**Hand-over after the customer visit: buildable spider construction toy**

The customer is a toy brand that sells online, mostly as gifts for children from six up. Its returns come from pieces broken in the post and from joints that go limp. It wants a spider with eight legs that a child builds, poses by hand and takes apart again. The same pieces must also build a motorcycle and an upright robot, one model at a time. Our job now is the spider.

- Volume: 20,000 kits a year.
- The standing spider must fit the brand's display case, 160 x 130 x 80 mm inside.
- The loose kit goes in the brand's mailer, 200 x 130 x 25 mm inside.
- Pieces: aim for 90 g, 120 g at most, to stay in the postage band.
- Every leg swings through at least 50 degrees and can be raised and lowered. The head turns at least 45 degrees each way.
- It keeps its pose when standing and when carried by the body. No more than 5 N at a foot should change the pose.
- Expect some twenty rebuilds, with the legs posed afresh each time.
- It should survive a fall from a 0.75 m table. Use is indoors; parcels reach 50 °C in vans.
- No glue, batteries or power tools. The brand adds small hand tools itself.
- Toy safety to EN 71 for that age.
- Cost: 6 euros packed, with 30,000 euros for tooling.

We have a moulding shop with its own toolroom, presses, lathes, mills, a laser cutter, printing and packing benches. Suppliers cover castings, wire and sheet parts, rubber, springs, fasteners, electrical fittings and packaging.

## Design

**What the spider has to carry**

1. **Loads.** At 105 g the toy weighs about 1 N. The worst standing case is four legs raised and the rest standing unevenly, so I let one foot take half, 0.5 N. Posing loads are larger: up to 5 N at a foot. Stiff joints are easy to make; the work is in joints that a child can move and that then stay put.

2. **Shipping.** The kit travels unbuilt, so no built leg can be bent in the post and no moulding sits clamped in a hot van. The deepest piece is 20.3 mm, inside the mailer's 25.

**Where eight legs fit**

3. **Two wheels carry four legs each.** The motorcycle needs two wheels anyway. One plate with eight 12 mm leg joints needs a hole circle of 6 / sin 22.5° = 15.7 mm radius, so a disc of some 44 mm that serves no other model. A special body with eight sockets has the same fault and needs its own mould. Each wheel has five holes on a 10.3 mm radius: four for legs, one for the belly. Neighbouring holes are 2 x 10.3 x sin 36° = 12.1 mm apart, which just clears the 12 mm rings at nominal size. That 0.1 mm is less than the rings' play on their screws, so the tolerances of both have to be worked out before release.

4. **One connector, used three times.** A hexagonal barrel has two bosses on top, a tab on one side and claws on the other. A black one is the belly, with a wheel screwed to each boss. Two red ones click together as the head. One mould serves all three, which the tooling budget asks for.

5. **M4 throughout.** M5 rods, screws and studs weigh 25/16 as much: 55 g becomes 86 g, and the toy reaches 136 g, over the limit. M3 nuts are fiddly for a six-year-old. One 7 mm wrench fits every nut and the spine bolt.

**A leg that bends and stays bent**

6. **The hip is a bought ring terminal.** Moulded ball joints need another mould, and plastic under constant squeeze relaxes. An insulated crimp terminal gives three movements in one cheap part: its ring swings, its flat copper neck bends up and down, and its hard vinyl sleeve grips a rod.

7. **Droop.** The neck is 4 x 0.8 mm. Soft copper yielding at about 70 MPa bends fully at 70 x 4 x 0.8² / 4 = 45 N mm; worked hard, I estimate 160. Even with the leg almost flat, the worst standing foot gives 0.5 N x 50 mm = 25 N mm, or 59 MPa, so the neck holds. Bending takes about 0.9 to 3.2 N at the foot.

8. **Swing.** A slotted screw passes through the wheel and draws a thin nut up under its web. Below the nut lie a disc spring, the ring, a wide washer and a nylon-insert nut, so what is squeezed is steel and copper only. The spring is 0.3 mm thick and presses with about 62 N when the nut is a fifth of a turn past touching. With friction of 0.15 the joint holds 62 x 0.15 x (2.1 + 2.9 mm) = 47 N mm; with 0.2 it holds 62. A 4.4 g leg, with the toy on its side, needs under 3. The thin nut and spring also put the ring 0.85 mm below the wheel's rim, which it would otherwise foul. An 8 mm washer centres the ring's 8.4 mm hole. It is 0.5 thick against the ring's 0.8, so the ring takes the clamp.

9. **Foot.** An M4 x 40 rod forms its thread in 6.5 mm of the sleeve, whose bore tapers from 3.8 to 3.5 mm so that thin rods grip too. A nylon cap nut, run home on the rod's other end, is the foot. Rods of 50 mm would push each middle foot out about 12 mm and overfill the 160 mm case.

**Turning the head above the wheels**

10. **Spine.** An M4 x 40 bolt slides through the tabs of the belly and the rear head connector. A 19 mm spacer between them carries the head's rear barrel 1 mm above the wheels' rims; an 18 mm one would let it rub. With the toy on its side the head needs about 0.22 N x 17 mm = 4 N mm to stay put. A spring washer and lock nut set the friction, and a cap nut locks them. With the wheels 25 degrees back, the turn ends at the wheel screws' heads, 53 and 54 degrees from straight ahead. A wheel swung fully forward stops the front barrel at about 49.

11. **Wheel swing.** Each wheel turns on its screw's plain neck under a spring washer, 28 degrees in all. I estimate 100 N mm of hold. Swinging a leg that is bent far down can load it with 62 x 43 / 23 = 116 N mm, as the wheel's screw is up to 43 mm from that foot, so the child steadies the wheel while swinging a leg.

12. **Click joint.** The front connector's T-shaped tab slides down into the rear one's claws, and a 0.3 mm lobe rides over the barrel's ridge on an 8 degree ramp. A screw would hold better but slow every rebuild. The claws' walls are 1 mm, so they can spread. I estimate 40 N to push in and 45 N to pull out.

13. **Cross rods and studs.** The leg's M4 x 40 rod also runs through each red barrel: 27.5 mm of barrel, two 1 mm washers and 5.25 mm in each cap nut. A nut sits in the barrel's hexagonal open end. Two set screws per barrel press on the rod and stand up as the spider's studs.

**Making 20,000 kits**

- Connector, 60,000 a year: injection moulded PP, parted through the barrel's ridges, with a side core from each end for the bores. PP is tough in a fall and lets the claws flex. Black and red are two runs of one mould.
- Wheel, 40,000 a year: injection moulded PP, straight pull, no side cores.
- Bought: terminals with sleeves, steel rods, screws, nuts, washers and springs, nylon cap nuts and spacers. The terminal's straight black sleeve and the thin disc spring are special orders. A lost piece can be replaced by letter.
- There are no cables or hoses.

**Building and rebuilding**

1. Twist a rod into each sleeve, holding the sleeve. A cap nut on the rod's free end lets the wrench drive it, and stays on as the foot.
2. Lay four thin nuts against the flats inside each wheel's lower rim; drive in the leg screws.
3. Add a disc spring, ring, small washer, wide washer and nylon-insert nut to each.
4. Screw both wheels to the black connector.
5. Fit nut, cross rod, washers, cap nuts and studs to each red connector.
6. Stand the spine bolt on its head. Stack the short spacer, belly, long spacer, rear head, spring washer, lock nut and cap nut.
7. Click on the front head and fan out the legs. Holding each leg screw with the screwdriver, turn its nut from below a fifth of a turn past touching. Bend the necks until all feet touch.

**Check against the brief**

- Display case: met, 149 x 112 x 71 mm in the standing pose.
- Mailer: met; the deepest piece is 20.3 mm.
- Mass: the 120 g limit is met, the 90 g aim missed. Mouldings 11 g, capped legs 35, leg clamps 32 and the rest 27 make 105 g. Making the ten rods of aluminium saves 31 x (1 - 2.7 / 7.85) = 20 g, at a price to be asked. That leaves 15 g under the limit for neck pivots and the leg nuts' stops, or 5 g under the aim with aluminium rods.
- Leg swing of 50 degrees: met; the rear legs have least, 57 with their neighbours in the standing pose, as the capped feet cost them 5. Raising and lowering: met, from flat to 70 degrees down.
- Head turn of 45 degrees each way: met, 53 and 54, or about 49 toward a wheel swung fully forward.
- Keeping its pose: met by calculation for standing legs, and for carried ones, which put at most 0.043 N x 50 mm = 2 N mm on a neck that bends at 45; the friction joints are to be tested. Swinging a leg to and fro would drag a plain nut loose, and limp joints bring returns, so each leg has a nylon-insert nut. It is 5 mm high against 3.2, takes a 12 mm screw and clears the black barrel by 1.2 mm. The inserts' grip after twenty rebuilds is to be tested.
- 5 N at a foot: met by calculation with the nuts set as in step 7. A leg bent 70 degrees down is the worst, as its foot is only about 23 mm out from the screw. A disc spring 0.4 mm thick presses with 140 N, and a swing would take up to 140 / 23 = 6 N. With the 0.3 mm one it takes 62 x 0.3 x 5 / 23 = 4.0 N, even with friction of 0.3. A nut tightened until the spring is flat can still pass 5 N, so it needs a stop short of that, still to be designed. By estimate a standing leg takes at most 2.3 N to swing and 3.2 N to bend; to be tested.
- Twenty rebuilds: missed by the necks, the rest to be tested. The copper necks harden and bear only some tens of bends, while twenty rebuilds with flattening take 40. A clamped pivot must replace the bend; its hold, mass, price and width have to be worked out, as the rear legs have only 7 degrees of swing to spare.
- Fall from a table, and 50 °C parcels: to be tested.
- No glue, batteries or power tools: met. It does take a wrench, a 2 mm key and two screwdrivers.
- EN 71: to be tested, above all the chamfered rod ends before they are capped, a cracked neck, and the head's four steel studs, which stand bare 7.5 mm above their bosses and must be capped or shortened if they fail. A nylon cap nut blunts each foot, 2 g in all, where a bare rod would end in steel.
- Motorcycle and robot: to be tested. The wheels' hubs run on M4 axles and their outer holes grip M4 rods.
- Cost: not costed. Two moulds, one connector for three places and mostly stock hardware serve it. Parts, moulding and packing must be priced against the 6 euros, and both moulds against the 30,000, before we release it.

Trade-offs I accept: the claws' slot is open at both ends, so only the small lobe and its stop hold the front head. The kit has 103 pieces to count into the bag.

Not yet in the model:
- holding up release: neck pivots, and stops for the leg nuts;
- free to follow: aluminium rods.

design.py (build123d, millimetres) builds the pieces and their assembly, and ends with product, the parts list, where each made piece names the folder of its shop programs. Its other words: bodies: what moves as one, the first standing still; joins: how the copies of a body hold; joints: a tree, each at 0 in the pose drawn; holds_by: the pair that keeps a setting, or hand, or load; lifted: off the floor for this move; flexible: thin and springy; order: each copy with the way it comes from, and how far; show: about six seconds of the product at work; yearly: how many are made in a year; spec: the ratings, loads, sizes and flows of such a product; drives: what moves each axis.

FILE: design.py
"""Construction toy. The kit builds one of three models at a time; this is the main one
the spider: eight hand-posed legs on two wheels, a belly and a turning head."""

from math import cos, degrees, radians, sin, tan

from build123d import *


# Standard M4 hardware
THREAD, PITCH = 4, 0.7
CHAMFER = 0.45  # on thread tips and hexagon corners
HEX_AF = 7  # ISO 4032, ISO 4035, ISO 4017 and DIN 1587
HEX_CORNER = HEX_AF / 2 / cos(radians(30))
NUT_H, THIN_NUT_H, BOLT_HEAD_H = 3.2, 2, 2.8
CAP_H, CAP_D, CAP_DEPTH = 8, 6.6, 5.8
LEG_NUT_H, LEG_NUT_D = 5, 6.4  # DIN 985; the diameter is that of the round end, which holds the nylon insert
WASHER_D, WASHER_HOLE, WASHER_T = 12, 4.3, 1  # ISO 7093
SMALL_WASHER_D, SMALL_WASHER_T = 8, 0.5  # ISO 7092; it lies in a ring's wide hole and centres it
SPRING_D, SPRING_T = 8, 0.5  # DIN 137 A, pressed flat; it stands about 1.2 high when free
DISC_D, DISC_HOLE, DISC_T, DISC_FREE = 12, 4.2, 0.3, 0.7  # disc spring, made to order
DISC_H = DISC_FREE - 0.15  # as fitted, when it presses with 62 N
SPACER_D, LONG_SPACER_L, SHORT_SPACER_L = 7, 19, 3
ROD_L, BOLT_L = 40, 40
STUD_L, STUD_KEY, STUD_SOCKET = 20, 2, 2.5  # ISO 4026
PAN_D, PAN_H, PAN_L, PAN_CROWN = 8, 3.1, 12, 1.7  # ISO 7045
CROSS_L, CROSS_W, CROSS_DEPTH = 4.4, 1, 2
SCREW_L, SCREW_HEAD_D, SCREW_HEAD_H, SCREW_CROWN = 12, 5.5, 2.4, 0.7
SLOT_W, SLOT_DEPTH = 0.6, 1.3
BLANK_D = 3.55  # a rolled thread's blank; it stays plain for about three pitches under a screw's head or captive washer, where the web lies
PILOT = 3.4  # M4 forms its own thread in this hole

# All mouldings
DRAFT, SEAT_DRAFT = 1, 0.6
LEAD_IN, BLEND, EDGE = 0.4, 0.4, 0.2

# Connector: x along the barrel, collar toward +x, bosses up, tab toward +y, claws toward -y
BARREL_L, BARREL_AF, BARREL_CORNER = 27.5, 11.6, 1  # the length includes the collar
COLLAR_D, COLLAR_L = 9.6, 2.25
COLLAR_BORE = 4.3  # centres an M4 rod
SHOULDER_X = BARREL_L / 2 - COLLAR_L
BORE_AF, BORE_DEPTH = HEX_AF + 0.05, 23.5  # at its floor; holds an ISO 4032 M4 nut against turning
DIMPLE_D, DIMPLE_DEPTH, DIMPLE_IN = 3.5, 0.3, 2.8  # near each end of the flat opposite the bosses
BOSS_X, BOSS_TOP, BOSS_D, BOSS_TAPER = 7, 14.5, 6.8, 2.5
BOSS_MOUTH, BOSS_MOUTH_DEPTH = 4.5, 1
TAB_W, TAB_H, TAB_NECK, TAB_RISE, TAB_CORNER = 10, 6, 7.4, 1.5, 0.8  # the T's round wings bear near the claws' tips, where these give most
TAB_BACK, TAB_GROOVE = 9.8, 11.7  # from the barrel's axis to the back of the T, and to the floor of the groove in its tip
TAB_CATCH, TAB_RAMP = 0.3, 8  # the lobe under the groove rides over the next barrel's ridge on a ramp of so many degrees
TAB_STOP = 0.7  # the lobe over the groove lands on that ridge
TAB_TIP = TAB_GROOVE + TAB_STOP
TAB_TOP, TAB_BOTTOM = TAB_RISE + TAB_H / 2, TAB_RISE - TAB_H / 2
TAB_HOLE_Y, TAB_HOLE_AF = 8.1, THREAD + 0.1  # a hexagon that an M4 bolt slides through
TAB_SEAT_D = SPACER_D + 0.3  # the barrel's flank is relieved so that a spacer sits flat under the tab
CLAW_W, CLAW_H, CLAW_TIP, CLAW_BASE, CLAW_CORNER = 12.2, 7, 10.4, 5.7, 1.5
CLAW_PLAY, CLAW_FILLET = 0.2, 0.6  # across the tab, and in the slot's corners
RIDGE = BARREL_AF / 2 / cos(radians(30)) - BARREL_CORNER * (1 / cos(radians(30)) - 1)
LINK = RIDGE + TAB_GROOVE  # from barrel to barrel

# Wheel: z = 0 is the middle of the web
WHEEL_D, WHEEL_W, RIM_BORE, WEB = 32, 5.4, 29.2, 2
TREADS, TREAD_DEPTH = 28, 0.5
TREAD_CREST, TREAD_FLANK = 0.4, 0.42  # shares of a tread's pitch
HUB_D, HUB_W, HUB_BORE = 7, 3.4, 4.2  # the hub runs on an M4 axle
HOLES, HOLE_R = 5, 10.3  # four holes carry legs; the fifth is screwed to a boss of the belly
HOLE_AF = 3.6  # a hexagon: its flats grip an M4 thread, and a screw's plain neck turns in it
NUT_FLAT = HEX_AF / 2 + 0.15  # from each hole to a flat inside the lower rim, which holds an M4 nut against turning

# Bought insulated ring terminal for an M8 stud and 1.5 to 2.5 mm2
RING_D, RING_HOLE, RING_T = 12, 8.4, 0.8
NECK_W, NECK_FLARE = 4, 7
BEND_X, BEND_R = 6.5, 2  # where the neck's bend starts, and its inner radius
SLEEVE_AT = 11.5  # along the neck from the ring's centre
CRIMP_D, CRIMP_BORE, CRIMP_L, CRIMP_SEAM = 4, 2.4, 4.8, 0.05
CRIMP_OUT = 1.5  # the neck curls up into the barrel over this length
SLEEVE_L, SLEEVE_D = 12, 5.5
SLEEVE_BORE = 3.8  # hard vinyl, stretched over the whole barrel by the terminal's maker; the mouth has the same size
SLEEVE_THROAT = 3.5  # the bore tapers from the mouth to this at the barrel's end, so that every M4-6g rod forms a thread in it
ROD_GRIP = SLEEVE_L - CRIMP_L - PITCH  # the rod is left one turn short of the barrel

# Heights, measured from the belly connector's axis
WHEEL_Z = BOSS_TOP + WEB / 2
RING_Z = BOSS_TOP - THIN_NUT_H - DISC_H
HEAD_Z = TAB_H + LONG_SPACER_L  # the head's tab rests on the long spacer, and that on the belly's tab
BOLT_Z = TAB_BOTTOM - SHORT_SPACER_L
LOCK_Z = HEAD_Z + TAB_TOP + SPRING_T

# Pose
BELLY_Z, NOSE_UP = 22, 8.5
HEAD_TURN, WHEEL_SWING = -8, 25
SIDES = {"right": 1, "left": -1}
PAIRS = ("front", "second", "third", "rear")
HEADING = {"right": (-61, -9, 36, 84), "left": (-44, -8, 18, 84)}  # from straight out, positive toward the tail

# Travel from that pose, short of where something meets
HEAD_RANGE, WHEEL_RANGE = (-45, 62), (-20, 8)
SWING_RANGE = {"right": ((-75, 56), (-54, 45), (-45, 50), (-34, 23)), "left": ((-92, 39), (-38, 28), (-26, 68), (-34, 23))}
MOST_DROOP = 70  # a sharper bend cracks the copper neck
TWIST_RANGE = (-360, round(ROD_GRIP / PITCH * 360) + 180)  # from the barrel to right out

UP = (Align.CENTER, Align.CENTER, Align.MIN)
DOWN = (Align.CENTER, Align.CENTER, Align.MAX)


def make_bore():
    """The connector's hexagonal bore, open toward -x, with its lead-in."""
    mouth = BORE_AF / 2 + BORE_DEPTH * tan(radians(SEAT_DRAFT))
    with BuildPart() as bore:
        for depth, flat in ((BORE_DEPTH, BORE_AF / 2), (LEAD_IN, mouth), (0, mouth + LEAD_IN)):
            with BuildSketch(Plane.YZ.offset(depth - BARREL_L / 2)) as section:
                RegularPolygon(flat, 6, major_radius=False)
                fillet(section.vertices(), BLEND + flat - BORE_AF / 2)
        loft(ruled=True)
    return bore.part


def make_collar_bore():
    """The round hole through the collar, with its lead-in."""
    floor, end = BORE_DEPTH - BARREL_L / 2, BARREL_L / 2
    mouth = COLLAR_BORE / 2 + (end - floor) * tan(radians(SEAT_DRAFT))
    with BuildPart() as bore:
        with BuildSketch():
            Polygon((floor, 0), (end, 0), (end, mouth + LEAD_IN), (end - LEAD_IN, mouth), (floor, COLLAR_BORE / 2), align=None)
        revolve(axis=Axis.X)
    return bore.part


def barrel_section():
    with BuildSketch(Plane.YZ) as section:
        RegularPolygon(BARREL_AF / 2, 6, major_radius=False)
        fillet(section.vertices(), BARREL_CORNER)
    return section.sketch


def make_connector():
    bores, section = [make_bore(), make_collar_bore()], barrel_section()
    with BuildPart() as connector:
        # Claws: a block with a round nose, and a T-slot for the next connector's tab
        with BuildSketch():
            with Locations((0, -CLAW_TIP / 2)):
                RectangleRounded(CLAW_W, CLAW_TIP, CLAW_CORNER)
        extrude(amount=CLAW_H, both=True, taper=DRAFT)
        with BuildSketch(Plane.YZ):
            SlotOverall(2 * CLAW_TIP - BLEND / 2, CLAW_H)
        extrude(amount=CLAW_W, both=True, mode=Mode.INTERSECT)
        fillet([edge for edge in connector.edges(Select.NEW) if abs(edge.center().X) > TAB_NECK / 2], BLEND)
        with BuildSketch() as slot:
            with Locations((0, -CLAW_BASE)):
                Rectangle(TAB_W + CLAW_PLAY, LINK - TAB_BACK - CLAW_BASE, align=(Align.CENTER, Align.MAX))
                fillet(slot.vertices(), CLAW_FILLET)
                Rectangle(TAB_NECK + CLAW_PLAY, CLAW_TIP, align=(Align.CENTER, Align.MAX))
        extrude(amount=CLAW_H, both=True, taper=-SEAT_DRAFT, mode=Mode.SUBTRACT)

        # Barrel, with a round collar on its closed end and two dimples in its lower flat
        with BuildPart() as barrel:
            extrude(Pos(SHOULDER_X, 0, 0) * section, amount=COLLAR_L - BARREL_L)
            with BuildSketch(Plane.YZ.offset(SHOULDER_X)):
                Circle(COLLAR_D / 2)
            extrude(amount=COLLAR_L, taper=DRAFT)
            fillet([edge for face in barrel.faces().filter_by(Axis.X) for edge in face.edges()], BLEND)
            with BuildSketch(Plane.XY.offset(-BARREL_AF / 2)):
                with Locations((DIMPLE_IN - BARREL_L / 2, 0), (SHOULDER_X - DIMPLE_IN, 0)):
                    Circle(DIMPLE_D / 2)
            extrude(amount=DIMPLE_DEPTH, taper=30, mode=Mode.SUBTRACT)
        fillet([edge for edge in connector.edges(Select.NEW) if abs(edge.center().X) > TAB_W / 2 + CLAW_PLAY or abs(edge.center().Z) > CLAW_H / 2 - EDGE], BLEND)

        # T-shaped tab; the groove in its tip has the shape of the ridge that it clicks over, and a ramp leads to it from below
        with BuildPart() as tab:
            with BuildSketch(mode=Mode.PRIVATE) as tee:
                with Locations((0, (TAB_BACK + TAB_TIP) / 2)):
                    RectangleRounded(TAB_W, TAB_TIP - TAB_BACK, TAB_CORNER)
                Rectangle(TAB_NECK, TAB_GROOVE, align=(Align.CENTER, Align.MIN))
            extrude(tee.sketch, amount=TAB_TOP, taper=SEAT_DRAFT)
            extrude(tee.sketch, amount=TAB_BOTTOM, taper=SEAT_DRAFT)
            fillet(tab.faces().filter_by(Axis.Z).edges(), LEAD_IN)
            extrude(Pos(0, LINK, TAB_RISE) * section, amount=TAB_W, both=True, mode=Mode.SUBTRACT)
            crest, crest_z = TAB_GROOVE + TAB_CATCH, TAB_RISE - BARREL_CORNER
            toe, toe_z = crest - (crest_z - TAB_BOTTOM - EDGE) * tan(radians(TAB_RAMP)), TAB_BOTTOM + EDGE
            with BuildSketch(Plane.YZ):
                Polygon((toe, toe_z), (toe - LEAD_IN, toe_z - LEAD_IN), (LINK, toe_z - LEAD_IN), (LINK, TAB_RISE), (crest, TAB_RISE), (crest, crest_z), align=None)
            extrude(amount=TAB_W, both=True, mode=Mode.SUBTRACT)
        fillet(connector.edges(Select.NEW), EDGE)

        # Bosses
        boss_h = BOSS_TOP - BORE_AF / 2 - 1
        with BuildPart() as bosses:
            with Locations((-BOSS_X, 0, BOSS_TOP), (BOSS_X, 0, BOSS_TOP)):
                Cone(BOSS_D / 2 + boss_h * tan(radians(BOSS_TAPER)), BOSS_D / 2, boss_h, align=DOWN)
            fillet(bosses.edges().group_by(Axis.Z)[-1], EDGE)
        fillet(connector.edges(Select.NEW), BLEND)

        # Bore, and the bosses' holes in which M4 threads grip
        pin_draft = (BOSS_TOP - THREAD / 2) / 2 * tan(radians(SEAT_DRAFT))
        add(bores, mode=Mode.SUBTRACT)
        with Locations((-BOSS_X, 0, BOSS_TOP), (BOSS_X, 0, BOSS_TOP)):
            Cone(PILOT / 2 - pin_draft, PILOT / 2 + pin_draft, BOSS_TOP - THREAD / 2, align=DOWN, mode=Mode.SUBTRACT)
            Cone(PILOT / 2, BOSS_MOUTH / 2, BOSS_MOUTH_DEPTH, align=DOWN, mode=Mode.SUBTRACT)

        # The tab's hole, its lead-ins, and the seat under it
        with BuildSketch():
            with Locations((0, TAB_HOLE_Y)):
                RegularPolygon(TAB_HOLE_AF / 2, 6, major_radius=False, rotation=30)
        extrude(amount=TAB_H, both=True, taper=-SEAT_DRAFT, mode=Mode.SUBTRACT)
        with Locations(Pos(0, TAB_HOLE_Y, TAB_TOP), Pos(0, TAB_HOLE_Y, TAB_BOTTOM) * Rot(180, 0, 0)):
            Cone(TAB_HOLE_AF / 2 - EDGE, TAB_HOLE_AF / 2 + EDGE, LEAD_IN, align=DOWN, mode=Mode.SUBTRACT)
        with BuildSketch(Plane.XY.offset(TAB_BOTTOM)):
            with Locations((0, TAB_HOLE_Y)):
                Circle(TAB_SEAT_D / 2)
        extrude(amount=-TAB_H, taper=-DRAFT, mode=Mode.SUBTRACT)
    return connector.part


def make_wheel():
    step = 360 / TREADS
    tread = ((WHEEL_D / 2, -TREAD_CREST / 2), (WHEEL_D / 2, TREAD_CREST / 2), (WHEEL_D / 2 - TREAD_DEPTH, TREAD_CREST / 2 + TREAD_FLANK))
    depth = (WHEEL_W - WEB) / 2
    lean = depth * tan(radians(2 * DRAFT))
    with BuildPart() as wheel:
        with BuildSketch():
            Polygon(*[(r * cos(radians((k + f) * step)), r * sin(radians((k + f) * step))) for k in range(TREADS) for r, f in tread], align=None)
        extrude(amount=WHEEL_W / 2, both=True, taper=DRAFT)
        # The same dish on both sides, round a low hub
        with BuildSketch(Plane.XZ) as dish:
            Polygon((HUB_D / 2, WEB / 2), (RIM_BORE / 2, WEB / 2), (RIM_BORE / 2 + lean, WHEEL_W / 2),
                    (0, WHEEL_W / 2), (0, HUB_W / 2), (HUB_D / 2 - BLEND, HUB_W / 2), align=None)
            fillet(dish.vertices().filter_by(lambda v: v.X > 0 and v.Y < WHEEL_W / 2 - BLEND), BLEND)
            mirror(about=Plane.XZ)
        revolve(axis=Axis.Z, mode=Mode.SUBTRACT)
        Hole(HUB_BORE / 2)
        # Five flats inside the lower rim
        with BuildPart():
            with BuildSketch(Plane.XY.offset(-WEB / 2)):
                Circle(RIM_BORE / 2 + BLEND)
                RegularPolygon(HOLE_R + NUT_FLAT, HOLES, major_radius=False, mode=Mode.SUBTRACT)
            extrude(amount=-depth, taper=2 * DRAFT)
        # Five hexagonal holes, eased at both ends
        with BuildSketch():
            with PolarLocations(HOLE_R, HOLES, start_angle=180):
                RegularPolygon(HOLE_AF / 2, 6, major_radius=False)
        extrude(amount=WEB, both=True, mode=Mode.SUBTRACT)
        for face in (Plane.XY.offset(WEB / 2), Plane.XY.rotated((180, 0, 0)).offset(WEB / 2)):
            with Locations(face), PolarLocations(HOLE_R, HOLES, start_angle=180):
                Cone(THREAD / 2 - LEAD_IN, THREAD / 2, LEAD_IN, align=DOWN, mode=Mode.SUBTRACT)
    return wheel.part


def make_sleeve():
    """z = 0 is the end toward the ring."""
    with BuildPart() as sleeve:
        with BuildSketch(Plane.XZ):
            Polygon((SLEEVE_BORE / 2, 0), (SLEEVE_D / 2, 0), (SLEEVE_D / 2, SLEEVE_L), (SLEEVE_BORE / 2 + EDGE, SLEEVE_L), (SLEEVE_BORE / 2, SLEEVE_L - LEAD_IN),
                    (SLEEVE_THROAT / 2, CRIMP_L), (SLEEVE_BORE / 2, CRIMP_L), align=None)
        revolve(axis=Axis.Z)
    return sleeve.part


def make_leg_screw():
    """Its plain neck passes through the web, and its thread draws a thin nut up under it."""
    pin = necked_shank(SCREW_L, WEB)
    with BuildPart() as screw:
        Cylinder(SCREW_HEAD_D / 2, SCREW_HEAD_H, align=UP)
        fillet(screw.edges().sort_by(Axis.Z)[-1], SCREW_CROWN)
        add(pin)
        with Locations((0, 0, SCREW_HEAD_H)):
            Box(2 * SCREW_HEAD_D, SLOT_W, SLOT_DEPTH, align=DOWN, mode=Mode.SUBTRACT)
    return screw.part


def neck_end(droop):
    """On a terminal: the middle of the sleeve's near end, z pointing down the leg."""
    straight = SLEEVE_AT - BEND_X - radians(droop) * (BEND_R + RING_T / 2)
    return Pos(BEND_X, 0, -RING_T - BEND_R) * Rot(0, droop, 0) * Pos(straight, 0, BEND_R + RING_T - CRIMP_D / 2) * Rot(0, 90, 0)


def make_terminal(droop):
    """The ring's upper face lies on z = 0; the neck leaves along +x and is bent down by droop."""
    end = neck_end(droop)
    bend = Pos(BEND_X, 0, -RING_T - BEND_R)
    flank = (end * Pos(0, 0, -EDGE) * Pos(-(CRIMP_D - RING_T) / 2, 0, 0)).position
    with BuildPart() as terminal:
        with BuildSketch(Plane.XZ):
            with BuildLine():
                Line((-RING_D, -RING_T / 2), (BEND_X, -RING_T / 2))
                arc = CenterArc((BEND_X, bend.position.Z), BEND_R + RING_T / 2, 90, -droop)
                Line(arc @ 1, (flank.X, flank.Z))
            trace(line_width=RING_T)
        extrude(amount=RING_D, both=True)
        with BuildSketch() as outline:
            Circle(RING_D / 2)
            Rectangle(2 * SLEEVE_AT, NECK_W, align=(Align.MIN, Align.CENTER))
            fillet(outline.vertices().filter_by_position(Axis.X, 1, RING_D / 2), NECK_FLARE)
            Circle(RING_HOLE / 2, mode=Mode.SUBTRACT)
        extrude(amount=RING_D, both=True, mode=Mode.INTERSECT)
        # The neck's corners are eased toward the barrel
        with BuildSketch(Plane(end * Rot(90, 0, 0))):
            Polygon((CRIMP_D / 2, 0), (CRIMP_D, -2 * CRIMP_OUT), (CRIMP_D, 0), align=None)
        revolve(axis=Axis(end), mode=Mode.SUBTRACT)
        # Rolled barrel, its seam underneath; its mouth slopes up to the neck
        with BuildPart() as barrel:
            with BuildSketch(Plane(end).offset(-CRIMP_OUT)):
                Circle(CRIMP_D / 2)
                Circle(CRIMP_BORE / 2, mode=Mode.SUBTRACT)
                Rectangle(CRIMP_D, CRIMP_SEAM, align=(Align.MIN, Align.CENTER), mode=Mode.SUBTRACT)
            extrude(amount=CRIMP_OUT + CRIMP_L)
            chamfer(barrel.faces().sort_by(Axis(end))[-1].edges().sort_by(SortBy.LENGTH)[-1], EDGE)
            with BuildSketch(Plane(end * Rot(90, 0, 0))):
                Polygon((RING_T - CRIMP_D / 2, -CRIMP_OUT), (CRIMP_D, -CRIMP_OUT), (CRIMP_D, 0), (0, 0), align=None)
            extrude(amount=CRIMP_D, both=True, mode=Mode.SUBTRACT)
    return terminal.part


def hexagon(height):
    """An M4 hexagon with chamfered corners, standing on z = 0."""
    with BuildPart() as blank:
        Cylinder(HEX_CORNER + 0.01, height, align=UP)
        chamfer(blank.edges().filter_by(GeomType.CIRCLE), CHAMFER)
        with BuildSketch():
            RegularPolygon(HEX_AF / 2, 6, major_radius=False)
        extrude(amount=height, mode=Mode.INTERSECT)
    return blank.part


def shank(length):
    """A thread from z = 0 down to its chamfered tip."""
    with BuildPart() as pin:
        Cylinder(THREAD / 2, length, align=DOWN)
        chamfer(pin.edges().sort_by(Axis.Z)[0], CHAMFER)
    return pin.part


def necked_shank(length, neck):
    """The same, with the blank left plain under the head; the thread is full from the neck's end."""
    run_out = (THREAD - BLANK_D) / 2
    with BuildPart() as pin:
        with BuildSketch(Plane.XZ):
            Polygon((0, 0), (0, -length), (THREAD / 2 - CHAMFER, -length), (THREAD / 2, CHAMFER - length), (THREAD / 2, -neck),
                    (BLANK_D / 2, run_out - neck), (BLANK_D / 2, 0), align=None)
        revolve(axis=Axis.Z)
    return pin.part


def make_nut(height=NUT_H):
    blank = hexagon(height)
    with BuildPart() as nut:
        add(blank)
        Hole(THREAD / 2)
    return nut.part


def make_thin_nut():
    return make_nut(THIN_NUT_H)


def make_leg_nut():
    """The nylon insert in its round end keeps it from working loose as the leg swings."""
    blank = hexagon(NUT_H)
    with BuildPart() as nut:
        add(blank)
        Cylinder(LEG_NUT_D / 2, LEG_NUT_H, align=UP)
        Hole(THREAD / 2)
    return nut.part


def make_lock_nut():
    """Sets the head's friction; the cap nut locks it."""
    return make_nut(THIN_NUT_H)


def make_cap_nut():
    blank = hexagon(NUT_H)
    with BuildPart() as cap:
        with BuildSketch(Plane.XZ):
            with Locations((0, NUT_H)):
                Ellipse(CAP_D / 2, CAP_H - NUT_H)
                Rectangle(CAP_D, CAP_H, align=(Align.MIN, Align.MIN), mode=Mode.INTERSECT)
        revolve(axis=Axis.Z)
        add(blank)
        Cylinder(THREAD / 2, CAP_DEPTH, align=UP, mode=Mode.SUBTRACT)
    return cap.part


def make_washer(outside=WASHER_D, thickness=WASHER_T):
    with BuildPart() as washer:
        Cylinder(outside / 2, thickness, align=UP)
        fillet(washer.edges().sort_by(Axis.Z)[-1], thickness / 5)
        Hole(WASHER_HOLE / 2)
    return washer.part


def make_small_washer():
    return make_washer(SMALL_WASHER_D, SMALL_WASHER_T)


def make_spring_washer():
    """Keeps the friction of a wheel or of the head as the plastic settles."""
    return make_washer(SPRING_D, SPRING_T)


def make_disc_spring():
    """Its outer edge stands on z = 0 and presses a leg's ring all round."""
    with BuildPart() as disc:
        with BuildSketch(Plane.XZ):
            Polygon((DISC_D / 2, 0), (DISC_D / 2, DISC_T), (DISC_HOLE / 2, DISC_H), (DISC_HOLE / 2, DISC_H - DISC_T), align=None)
        revolve(axis=Axis.Z)
    return disc.part


def make_long_spacer(length=LONG_SPACER_L):
    """Sets the head's height over the wheels."""
    with BuildPart() as spacer:
        Cylinder(SPACER_D / 2, length, align=UP)
        Hole(WASHER_HOLE / 2)
    return spacer.part


def make_short_spacer():
    """Keeps the spine bolt's head clear of the belly's flank."""
    return make_long_spacer(SHORT_SPACER_L)


def make_rod():
    with BuildPart() as rod:
        Cylinder(THREAD / 2, ROD_L, align=DOWN)
        chamfer(rod.edges().filter_by(GeomType.CIRCLE), CHAMFER)
    return rod.part


def make_stud():
    pin = shank(STUD_L)
    with BuildPart() as stud:
        add(pin)
        chamfer(stud.edges().sort_by(Axis.Z)[-1], PITCH / 2)
        with BuildSketch():
            RegularPolygon(STUD_KEY / 2, 6, major_radius=False)
        extrude(amount=-STUD_SOCKET, mode=Mode.SUBTRACT)
    return stud.part


def make_spine_bolt():
    parts = [hexagon(BOLT_HEAD_H), shank(BOLT_L)]
    with BuildPart() as bolt:
        add(parts)
    return bolt.part


def make_wheel_screw():
    """Its neck carries the captive spring washer and the wheel."""
    pin = necked_shank(PAN_L, SPRING_T + WEB)
    with BuildPart() as screw:
        Cylinder(PAN_D / 2, PAN_H, align=UP)
        fillet(screw.edges().sort_by(Axis.Z)[-1], PAN_CROWN)
        add(pin)
        with BuildSketch(Plane.XY.offset(PAN_H)):
            Rectangle(CROSS_L, CROSS_W)
            Rectangle(CROSS_W, CROSS_L)
        extrude(amount=-CROSS_DEPTH, taper=8, mode=Mode.SUBTRACT)
    return screw.part


# Places
BODY = Pos(0, 0, BELLY_Z) * Rot(-NOSE_UP, 0, 0)
BELLY = BODY * Pos(0, TAB_HOLE_Y, 0) * Rot(0, 0, 180)
REAR_HEAD = BODY * Pos(0, 0, HEAD_Z) * Rot(0, 0, HEAD_TURN) * Pos(0, -TAB_HOLE_Y, 0)
FRONT_HEAD = REAR_HEAD * Pos(0, -LINK, -TAB_RISE)
HEADS = (REAR_HEAD, FRONT_HEAD)
BARREL_ENDS = [head * Rot(0, 0, turn) * Rot(0, 90, 0) for head in HEADS for turn in (0, 180)]  # z points out of the barrel: at its collar, then at its open end


def along(place, axis=(0, 0, 1)):
    """The direction of one of a place's own axes."""
    return (place * Pos(axis)).position - place.position


def turned(side, angle):
    """A turn about z that takes +x to angle from straight out on that side."""
    return Rot(0, 0, 90 - SIDES[side] * (90 - angle))


def pivot(side):
    return BODY * Pos(SIDES[side] * BOSS_X, TAB_HOLE_Y, 0)


def wheel_axis(side):
    return pivot(side) * turned(side, WHEEL_SWING) * Pos(HOLE_R, 0, 0)


def foot_height(tip):
    """Of the lowest point on the dome of the cap nut that is run home on a rod's tip."""
    fall = -along(tip).Z
    dome = tip * Pos(0, 0, NUT_H - CAP_DEPTH)
    return dome.position.Z - ((CAP_D / 2) ** 2 * (1 - fall**2) + (CAP_H - NUT_H) ** 2 * fall**2) ** 0.5


class Leg:
    """The places of one leg's pieces; pair counts from the front."""

    def __init__(self, side, pair):
        self.side, self.name, self.swing = side, f"{side} {PAIRS[pair]}", SWING_RANGE[side][pair]
        self.number = len(PAIRS) * list(SIDES).index(side) + pair + 1
        self.piece = f"{self.name.capitalize()} terminal"
        self.terminal = f"{self.piece}-1"
        self.cap = f"Cap nut-{2 * len(HEADS) + 1 + self.number}"  # the cross rods and the spine bolt take the first five
        hole = SIDES[side] * (pair - 1.5) * 360 / HOLES
        self.hole = wheel_axis(side) * Rot(0, 0, hole) * Pos(HOLE_R, 0, 0)
        spot = (BODY.inverse() * self.hole).position
        self.hip = BODY * Pos(spot) * turned(side, HEADING[side][pair])
        self.ring = self.hip * Pos(0, 0, RING_Z)
        # The builder bends the neck down until the foot stands on the floor
        self.droop, to_foot = MOST_DROOP / 2, Pos(0, 0, SLEEVE_L - ROD_GRIP + ROD_L)
        while abs(gap := foot_height(self.ring * neck_end(self.droop) * to_foot)) > 0.001:
            self.droop += degrees(gap / ROD_L)
        self.sleeve = self.ring * neck_end(self.droop)
        self.rod = self.sleeve * to_foot
        self.neck = self.ring * Pos(BEND_X + (BEND_R + RING_T / 2) * tan(radians(self.droop / 2)), 0, -RING_T / 2)

    def copy(self, piece):
        return f"{piece}-{self.number}"


LEGS = [Leg(side, pair) for side in SIDES for pair in range(len(PAIRS))]

if __name__ == "__main__":
    connector, wheel, sleeve, leg_screw = make_connector(), make_wheel(), make_sleeve(), make_leg_screw()
    nut, thin_nut, leg_nut, lock_nut, cap_nut = make_nut(), make_thin_nut(), make_leg_nut(), make_lock_nut(), make_cap_nut()
    washer, small_washer, spring_washer = make_washer(), make_small_washer(), make_spring_washer()
    disc_spring, long_spacer, short_spacer = make_disc_spring(), make_long_spacer(), make_short_spacer()
    rod, stud, spine_bolt, wheel_screw = make_rod(), make_stud(), make_spine_bolt(), make_wheel_screw()
    terminal = {leg.name: leg.ring * make_terminal(leg.droop) for leg in LEGS}
    assembly = Compound(children=[
        BELLY * connector,  # Black connector-1
        *[head * connector for head in HEADS],  # Red connector
        *[wheel_axis(side) * Pos(0, 0, WHEEL_Z) * wheel for side in SIDES],  # Wheel
        *[pivot(side) * Pos(0, 0, BOSS_TOP + WEB) * spring_washer for side in SIDES],  # Spring washer
        *[pivot(side) * Pos(0, 0, BOSS_TOP + WEB + SPRING_T) * wheel_screw for side in SIDES],  # Wheel screw
        BODY * Pos(0, 0, BOLT_Z) * Rot(180, 0, 30) * spine_bolt,  # Spine bolt-1
        BODY * Pos(0, 0, BOLT_Z) * short_spacer,  # Short spacer-1
        BODY * Pos(0, 0, TAB_TOP) * long_spacer,  # Long spacer-1
        BODY * Pos(0, 0, HEAD_Z + TAB_TOP) * spring_washer,  # Spring washer-3
        BODY * Pos(0, 0, LOCK_Z) * lock_nut,  # Lock nut-1
        *[leg.hip * Pos(0, 0, BOSS_TOP + WEB) * leg_screw for leg in LEGS],  # Leg screw
        *[leg.hole * Pos(0, 0, BOSS_TOP - THIN_NUT_H) * Rot(0, 0, 30) * thin_nut for leg in LEGS],  # Thin nut
        *[leg.ring * disc_spring for leg in LEGS],  # Disc spring
        *[leg.ring * Pos(0, 0, -RING_T) * small_washer for leg in LEGS],  # Small washer
        *[leg.hip * Pos(0, 0, RING_Z - RING_T) * Rot(180, 0, 0) * washer for leg in LEGS],  # Washer
        *[leg.hip * Pos(0, 0, RING_Z - RING_T - WASHER_T) * Rot(180, 0, 0) * leg_nut for leg in LEGS],  # Leg nut
        terminal["right front"],  # Right front terminal-1
        terminal["right second"],  # Right second terminal-1
        terminal["right third"],  # Right third terminal-1
        terminal["right rear"],  # Right rear terminal-1
        terminal["left front"],  # Left front terminal-1
        terminal["left second"],  # Left second terminal-1
        terminal["left third"],  # Left third terminal-1
        terminal["left rear"],  # Left rear terminal-1
        *[leg.sleeve * sleeve for leg in LEGS],  # Sleeve
        *[leg.rod * rod for leg in LEGS],  # Leg rod
        *[head * Rot(0, 90, 0) * Pos(0, 0, ROD_L / 2) * rod for head in HEADS],  # Cross rod
        *[end * Pos(0, 0, BARREL_L / 2 - NUT_H) * Rot(0, 0, 30) * nut for end in BARREL_ENDS[1::2]],  # Nut
        *[end * Pos(0, 0, BARREL_L / 2) * washer for end in BARREL_ENDS],  # Washer
        *[end * Pos(0, 0, BARREL_L / 2 + WASHER_T) * cap_nut for end in BARREL_ENDS],  # Cap nut
        BODY * Pos(0, 0, LOCK_Z + THIN_NUT_H) * cap_nut,  # Cap nut-5
        *[leg.rod * Pos(0, 0, -CAP_DEPTH) * cap_nut for leg in LEGS],  # Cap nut
        *[head * Pos(x, 0, THREAD / 2 + STUD_L) * stud for head in HEADS for x in (-BOSS_X, BOSS_X)],  # Stud
    ])


def forming(length, start=0):
    return [{"male": True, "d": THREAD, "pitch": -PITCH, "from": [0, 0, -start], "to": [0, 0, -length]}]


def plain(length, start=0):
    return [{"male": True, "d": THREAD, "pitch": PITCH, "from": [0, 0, -start], "to": [0, 0, -length]}]


def at(place):
    return list(place.position)


def way(place, axis=(0, 0, 1)):
    return list(along(place, axis))


def put(copies, direction, travel):
    return {"put": copies, "from": direction, "travel": travel}


def screwed(copy, place, travel):
    return {**put([copy], way(place), travel), "lead": PITCH, "at": at(place)}


def leg_joints(leg):
    """Swing of the ring on its screw, droop in the copper neck, and the rod's twist in its sleeve."""
    return [
        {"name": f"{leg.name} swing", "type": "hinge", "on": f"{leg.side} wheel", "moves": f"{leg.name} hip", "at": at(leg.ring * Pos(0, 0, -RING_T / 2)),
         "axis": way(BODY, (0, 0, SIDES[leg.side])), "range": leg.swing, "holds_by": [leg.copy("Disc spring"), leg.terminal], "lifted": True},
        {"name": f"{leg.name} droop", "type": "hinge", "on": f"{leg.name} hip", "moves": f"{leg.name} shank", "at": at(leg.neck),
         "axis": way(leg.ring, (0, 1, 0)), "range": [-round(leg.droop), MOST_DROOP - round(leg.droop)], "lifted": True,
         "flexes": leg.terminal},  # the soft copper is bent past yield and stays where it is put; it doesn't spring back
        {"name": f"{leg.name} twist", "type": "screw", "on": f"{leg.name} shank", "moves": f"{leg.name} foot", "at": at(leg.sleeve * Pos(0, 0, SLEEVE_L)),
         "axis": way(leg.sleeve), "pitch": PITCH, "range": TWIST_RANGE, "holds_by": [leg.copy("Leg rod"), leg.copy("Sleeve")], "comes_out": True, "lifted": True},
    ]


def wheel_steps(side):
    """A wheel with its four legs, built aside."""
    legs = [leg for leg in LEGS if leg.side == side]
    steps = [{"put": [WHEELS[side]]},
             put([leg.copy("Thin nut") for leg in legs], DOWNWARD, 10),
             *[screwed(leg.copy("Leg screw"), leg.hip, 15) for leg in legs],
             *[put([leg.copy("Disc spring")], DOWNWARD, 10) for leg in legs]]
    for leg in legs:
        steps += [{"group": f"{leg.name} leg", "steps": [{"put": [leg.terminal, leg.copy("Sleeve")]}, put([leg.copy("Leg rod")], way(leg.sleeve), 12),
                                                        put([leg.cap], way(leg.sleeve), 10)]},
                  put([f"@{leg.name} leg"], DOWNWARD, 15)]
    steps += [put([leg.copy(piece)], DOWNWARD, 10) for leg in legs for piece in ("Small washer", "Washer", "Leg nut")]
    return {"group": f"{side} wheel", "steps": steps}


def barrel_copies(k):
    """The copies of the rear (0) or front (1) red connector: barrel, rod, nut, and pairs of washers, cap nuts and studs."""
    pairs = [[f"{piece}-{n + 1}", f"{piece}-{n + 2}"] for piece, n in (("Washer", len(LEGS) + 2 * k), ("Cap nut", 2 * k), ("Stud", 2 * k))]
    return [f"Red connector-{k + 1}"], [f"Cross rod-{k + 1}"], [f"Nut-{k + 1}"], *pairs


def barrel_steps(k, name):
    barrel, cross_rod, nut, washers, caps, studs = barrel_copies(k)
    ends = [way(end) for end in BARREL_ENDS[2 * k:2 * k + 2]]
    return {"group": name, "steps": [
        {"put": barrel}, put(nut, ends[1], 10), put(cross_rod, ends[0], 45),
        *[put([copy], end, 10) for pair in (washers, caps) for copy, end in zip(pair, ends)], put(studs, UPWARD, 20)]}


def stride(lifted, lift, swing):
    """One beat of the walk: four legs are raised and swung forward while the other four stand."""
    legs = [leg for leg in LEGS if (leg.number + (leg.side == "left")) % 2 == lifted]
    return {**{f"{leg.name} droop": -lift for leg in legs}, **{f"{leg.name} swing": -swing for leg in legs}}


def feelers(lift, twist):
    """Both front legs are raised, and their rods twisted out."""
    return {f"{side} front {joint}": value for side in SIDES for joint, value in (("droop", -lift), ("twist", twist))}


UPWARD, DOWNWARD = way(BODY), way(BODY, (0, 0, -1))
TERMINAL = "crimp ring terminal M8, 1.5-2.5 mm2, insulated, with a straight black sleeve of hard vinyl"
WHEELS = {side: f"Wheel-{n}" for n, side in enumerate(SIDES, 1)}

product = {
    "name": "Construction toy, built as the spider",
    "yearly": 20000,
    "pieces": {
        "Black connector": {"folder": "connector", "material": "PP", "finish": "#22231f plastic"},
        "Red connector": {"folder": "connector", "material": "PP", "finish": "#ee2a2a plastic"},
        "Wheel": {"folder": "wheel", "material": "PP", "finish": "#ee2a2a plastic"},
        # All eight terminals are one bought part, sold flat with its sleeve on; it is listed once for each bend that the builder gives it
        **{leg.piece: {"bought": TERMINAL, "material": "copper", "finish": "tin", "grams": 0.9} for leg in LEGS},
        "Sleeve": {"bought": TERMINAL, "material": "PVC", "finish": "#22231f plastic", "grams": 0.18},  # semi-rigid, about 70 Shore D and 1000 MPa
        "Leg screw": {"bought": "slotted pan head screw with small head DIN 920 M4x12, zinc plated", "material": "mild steel", "finish": "zinc steel", "grams": 1.3,
                      "threads": plain(SCREW_L, WEB)},
        "Cross rod": {"bought": "ROD M4x40", "finish": "blackened steel", "grams": 3.1},  # in the kit, cross rods and leg rods are one part
        "Leg rod": {"bought": "threaded rod M4x40, DIN 976, blackened", "material": "mild steel", "finish": "blackened steel", "grams": 3.1, "threads": plain(CAP_DEPTH) + forming(ROD_L, CAP_DEPTH)},  # the foot's end takes a cap nut
        "Stud": {"bought": "socket set screw M4x20, zinc plated", "material": "mild steel", "finish": "zinc steel", "grams": 1.5, "threads": forming(STUD_L)},
        "Spine bolt": {"bought": "hexagon bolt M4x40, fully threaded, black", "material": "mild steel", "finish": "black paint", "grams": 4, "threads": plain(BOLT_L)},
        "Wheel screw": {"bought": "cross-recessed pan head screw M4x12, zinc plated", "material": "mild steel", "finish": "zinc steel", "grams": 1.8,
                        "threads": forming(PAN_L, SPRING_T + WEB)},
        "Spring washer": {"bought": "curved spring washer DIN137 A 4.3 x 8 x 0.5, for M4", "material": "spring steel", "finish": "zinc steel", "grams": 0.14},
        "Disc spring": {"bought": "disc spring 12 x 4.2 x 0.3, 0.7 high, 62 N at 0.55, zinc plated, made to order", "material": "spring steel", "finish": "zinc steel", "grams": 0.23, "flexible": True},
        "Long spacer": {"bought": "round spacer M4 x 19, bore 4.3, outside 7, black nylon", "material": "PA6", "finish": "black plastic", "grams": 0.52},
        "Short spacer": {"bought": "round spacer M4 x 3, bore 4.3, outside 7, black nylon", "material": "PA6", "finish": "black plastic", "grams": 0.08},
        "Cap nut": {"bought": "nylon cap nut M4, black", "material": "PA6", "finish": "black plastic", "grams": 0.25,
                    "threads": [{"male": False, "d": THREAD, "pitch": PITCH, "from": [0, 0, 0], "to": [0, 0, CAP_DEPTH]}]},
        "Nut": {"bought": "ISO4032 M4"},
        "Leg nut": {"bought": "nylon-insert lock nut DIN 985 M4, zinc plated", "material": "mild steel", "finish": "zinc steel", "grams": 1.05,
                    "threads": [{"male": False, "d": THREAD, "pitch": PITCH, "from": [0, 0, 0], "to": [0, 0, LEG_NUT_H]}]},
        "Thin nut": {"bought": "ISO4035 M4"},
        "Lock nut": {"bought": "ISO4035 M4", "finish": "blackened steel"},
        "Small washer": {"bought": "small washer ISO7092 M4, 8 x 0.5, zinc steel", "material": "mild steel", "finish": "zinc steel", "grams": 0.14},
        "Washer": {"bought": "large or penny washer ISO7093 M4, 12 x 1, zinc steel", "material": "mild steel", "finish": "zinc steel", "grams": 0.77},
    },
    "bodies": {
        "belly": ["Black connector-1", "Spine bolt-1", "Short spacer-1", "Long spacer-1", "Spring washer-3", "Lock nut-1", "Cap nut-5",
                  *[f"{piece}-{n}" for piece in ("Wheel screw", "Spring washer") for n in (1, 2)]],
        "head": [copy for k in range(len(HEADS)) for copies in barrel_copies(k) for copy in copies],
        **{f"{side} wheel": [WHEELS[side], *[leg.copy(piece) for leg in LEGS if leg.side == side
                                             for piece in ("Leg screw", "Thin nut", "Disc spring", "Small washer", "Washer", "Leg nut")]] for side in SIDES},
        **{f"{leg.name} hip": [leg.terminal] for leg in LEGS},
        **{f"{leg.name} shank": [leg.copy("Sleeve")] for leg in LEGS},
        **{f"{leg.name} foot": [leg.copy("Leg rod"), leg.cap] for leg in LEGS},
    },
    "joins": [["Red connector-2", "Red connector-1", "snap"]],  # the claws give as the tab's ramp rides over the ridge
    "drives": [],  # the toy has no motor: every axis is set by hand
    "joints": [
        {"name": "head turn", "type": "hinge", "on": "belly", "moves": "head", "at": at(BODY * Pos(0, 0, HEAD_Z)), "axis": UPWARD,
         "range": HEAD_RANGE, "holds_by": ["Spring washer-3", "Red connector-1"]},
        *[{"name": f"{side} wheel swing", "type": "hinge", "on": "belly", "moves": f"{side} wheel", "at": at(pivot(side) * Pos(0, 0, WHEEL_Z)), "axis": way(BODY, (0, 0, SIDES[side])),
           "range": WHEEL_RANGE, "holds_by": [f"Spring washer-{n}", WHEELS[side]], "lifted": True} for n, side in enumerate(SIDES, 1)],
        *[joint for leg in LEGS for joint in leg_joints(leg)],
    ],
    "order": [
        {"group": "belly", "steps": [{"put": ["Black connector-1"]}, *[step for n, side in enumerate(SIDES, 1) for step in (
            wheel_steps(side), put([f"@{side} wheel"], UPWARD, 25), put([f"Spring washer-{n}"], UPWARD, 10), screwed(f"Wheel screw-{n}", pivot(side), 15))]]},
        {"put": ["Spine bolt-1"]},  # it stands on its head, and all the rest is stacked on it
        put(["Short spacer-1"], UPWARD, 45), put(["@belly"], UPWARD, 45),
        put(["Long spacer-1"], UPWARD, 35),
        barrel_steps(0, "rear barrel"), put(["@rear barrel"], UPWARD, 25),
        *[put([copy], UPWARD, 12) for copy in ("Spring washer-3", "Lock nut-1", "Cap nut-5")],
        barrel_steps(1, "front barrel"), put(["@front barrel"], UPWARD, 20),
    ],
    "show": [
        {"move": {**stride(0, 10, 18), "head turn": 20}, "seconds": 0.7},
        {"move": {**stride(0, 0, 18), "head turn": 45}, "seconds": 0.5},
        {"move": {**stride(0, 0, 0), "head turn": 10}, "seconds": 0.5},
        {"move": {**stride(1, 10, 18), "head turn": -10}, "seconds": 0.7},
        {"move": {**stride(1, 0, 18), "head turn": -30}, "seconds": 0.5},
        {"move": {**stride(1, 0, 0), "head turn": -HEAD_TURN}, "seconds": 0.5},
        {"move": {"right wheel swing": -18}, "seconds": 0.5},
        {"move": {"right wheel swing": 0}, "seconds": 0.4},
        {"move": {"left wheel swing": -18}, "seconds": 0.5},
        {"move": {"left wheel swing": 0}, "seconds": 0.4},
        {"move": {**feelers(25, 720), "head turn": 0}, "seconds": 0.8},
        {"move": feelers(0, 0), "seconds": 0.7},
    ],
    "spec": {"grams": 105, "size": [149, 112, None]},
}
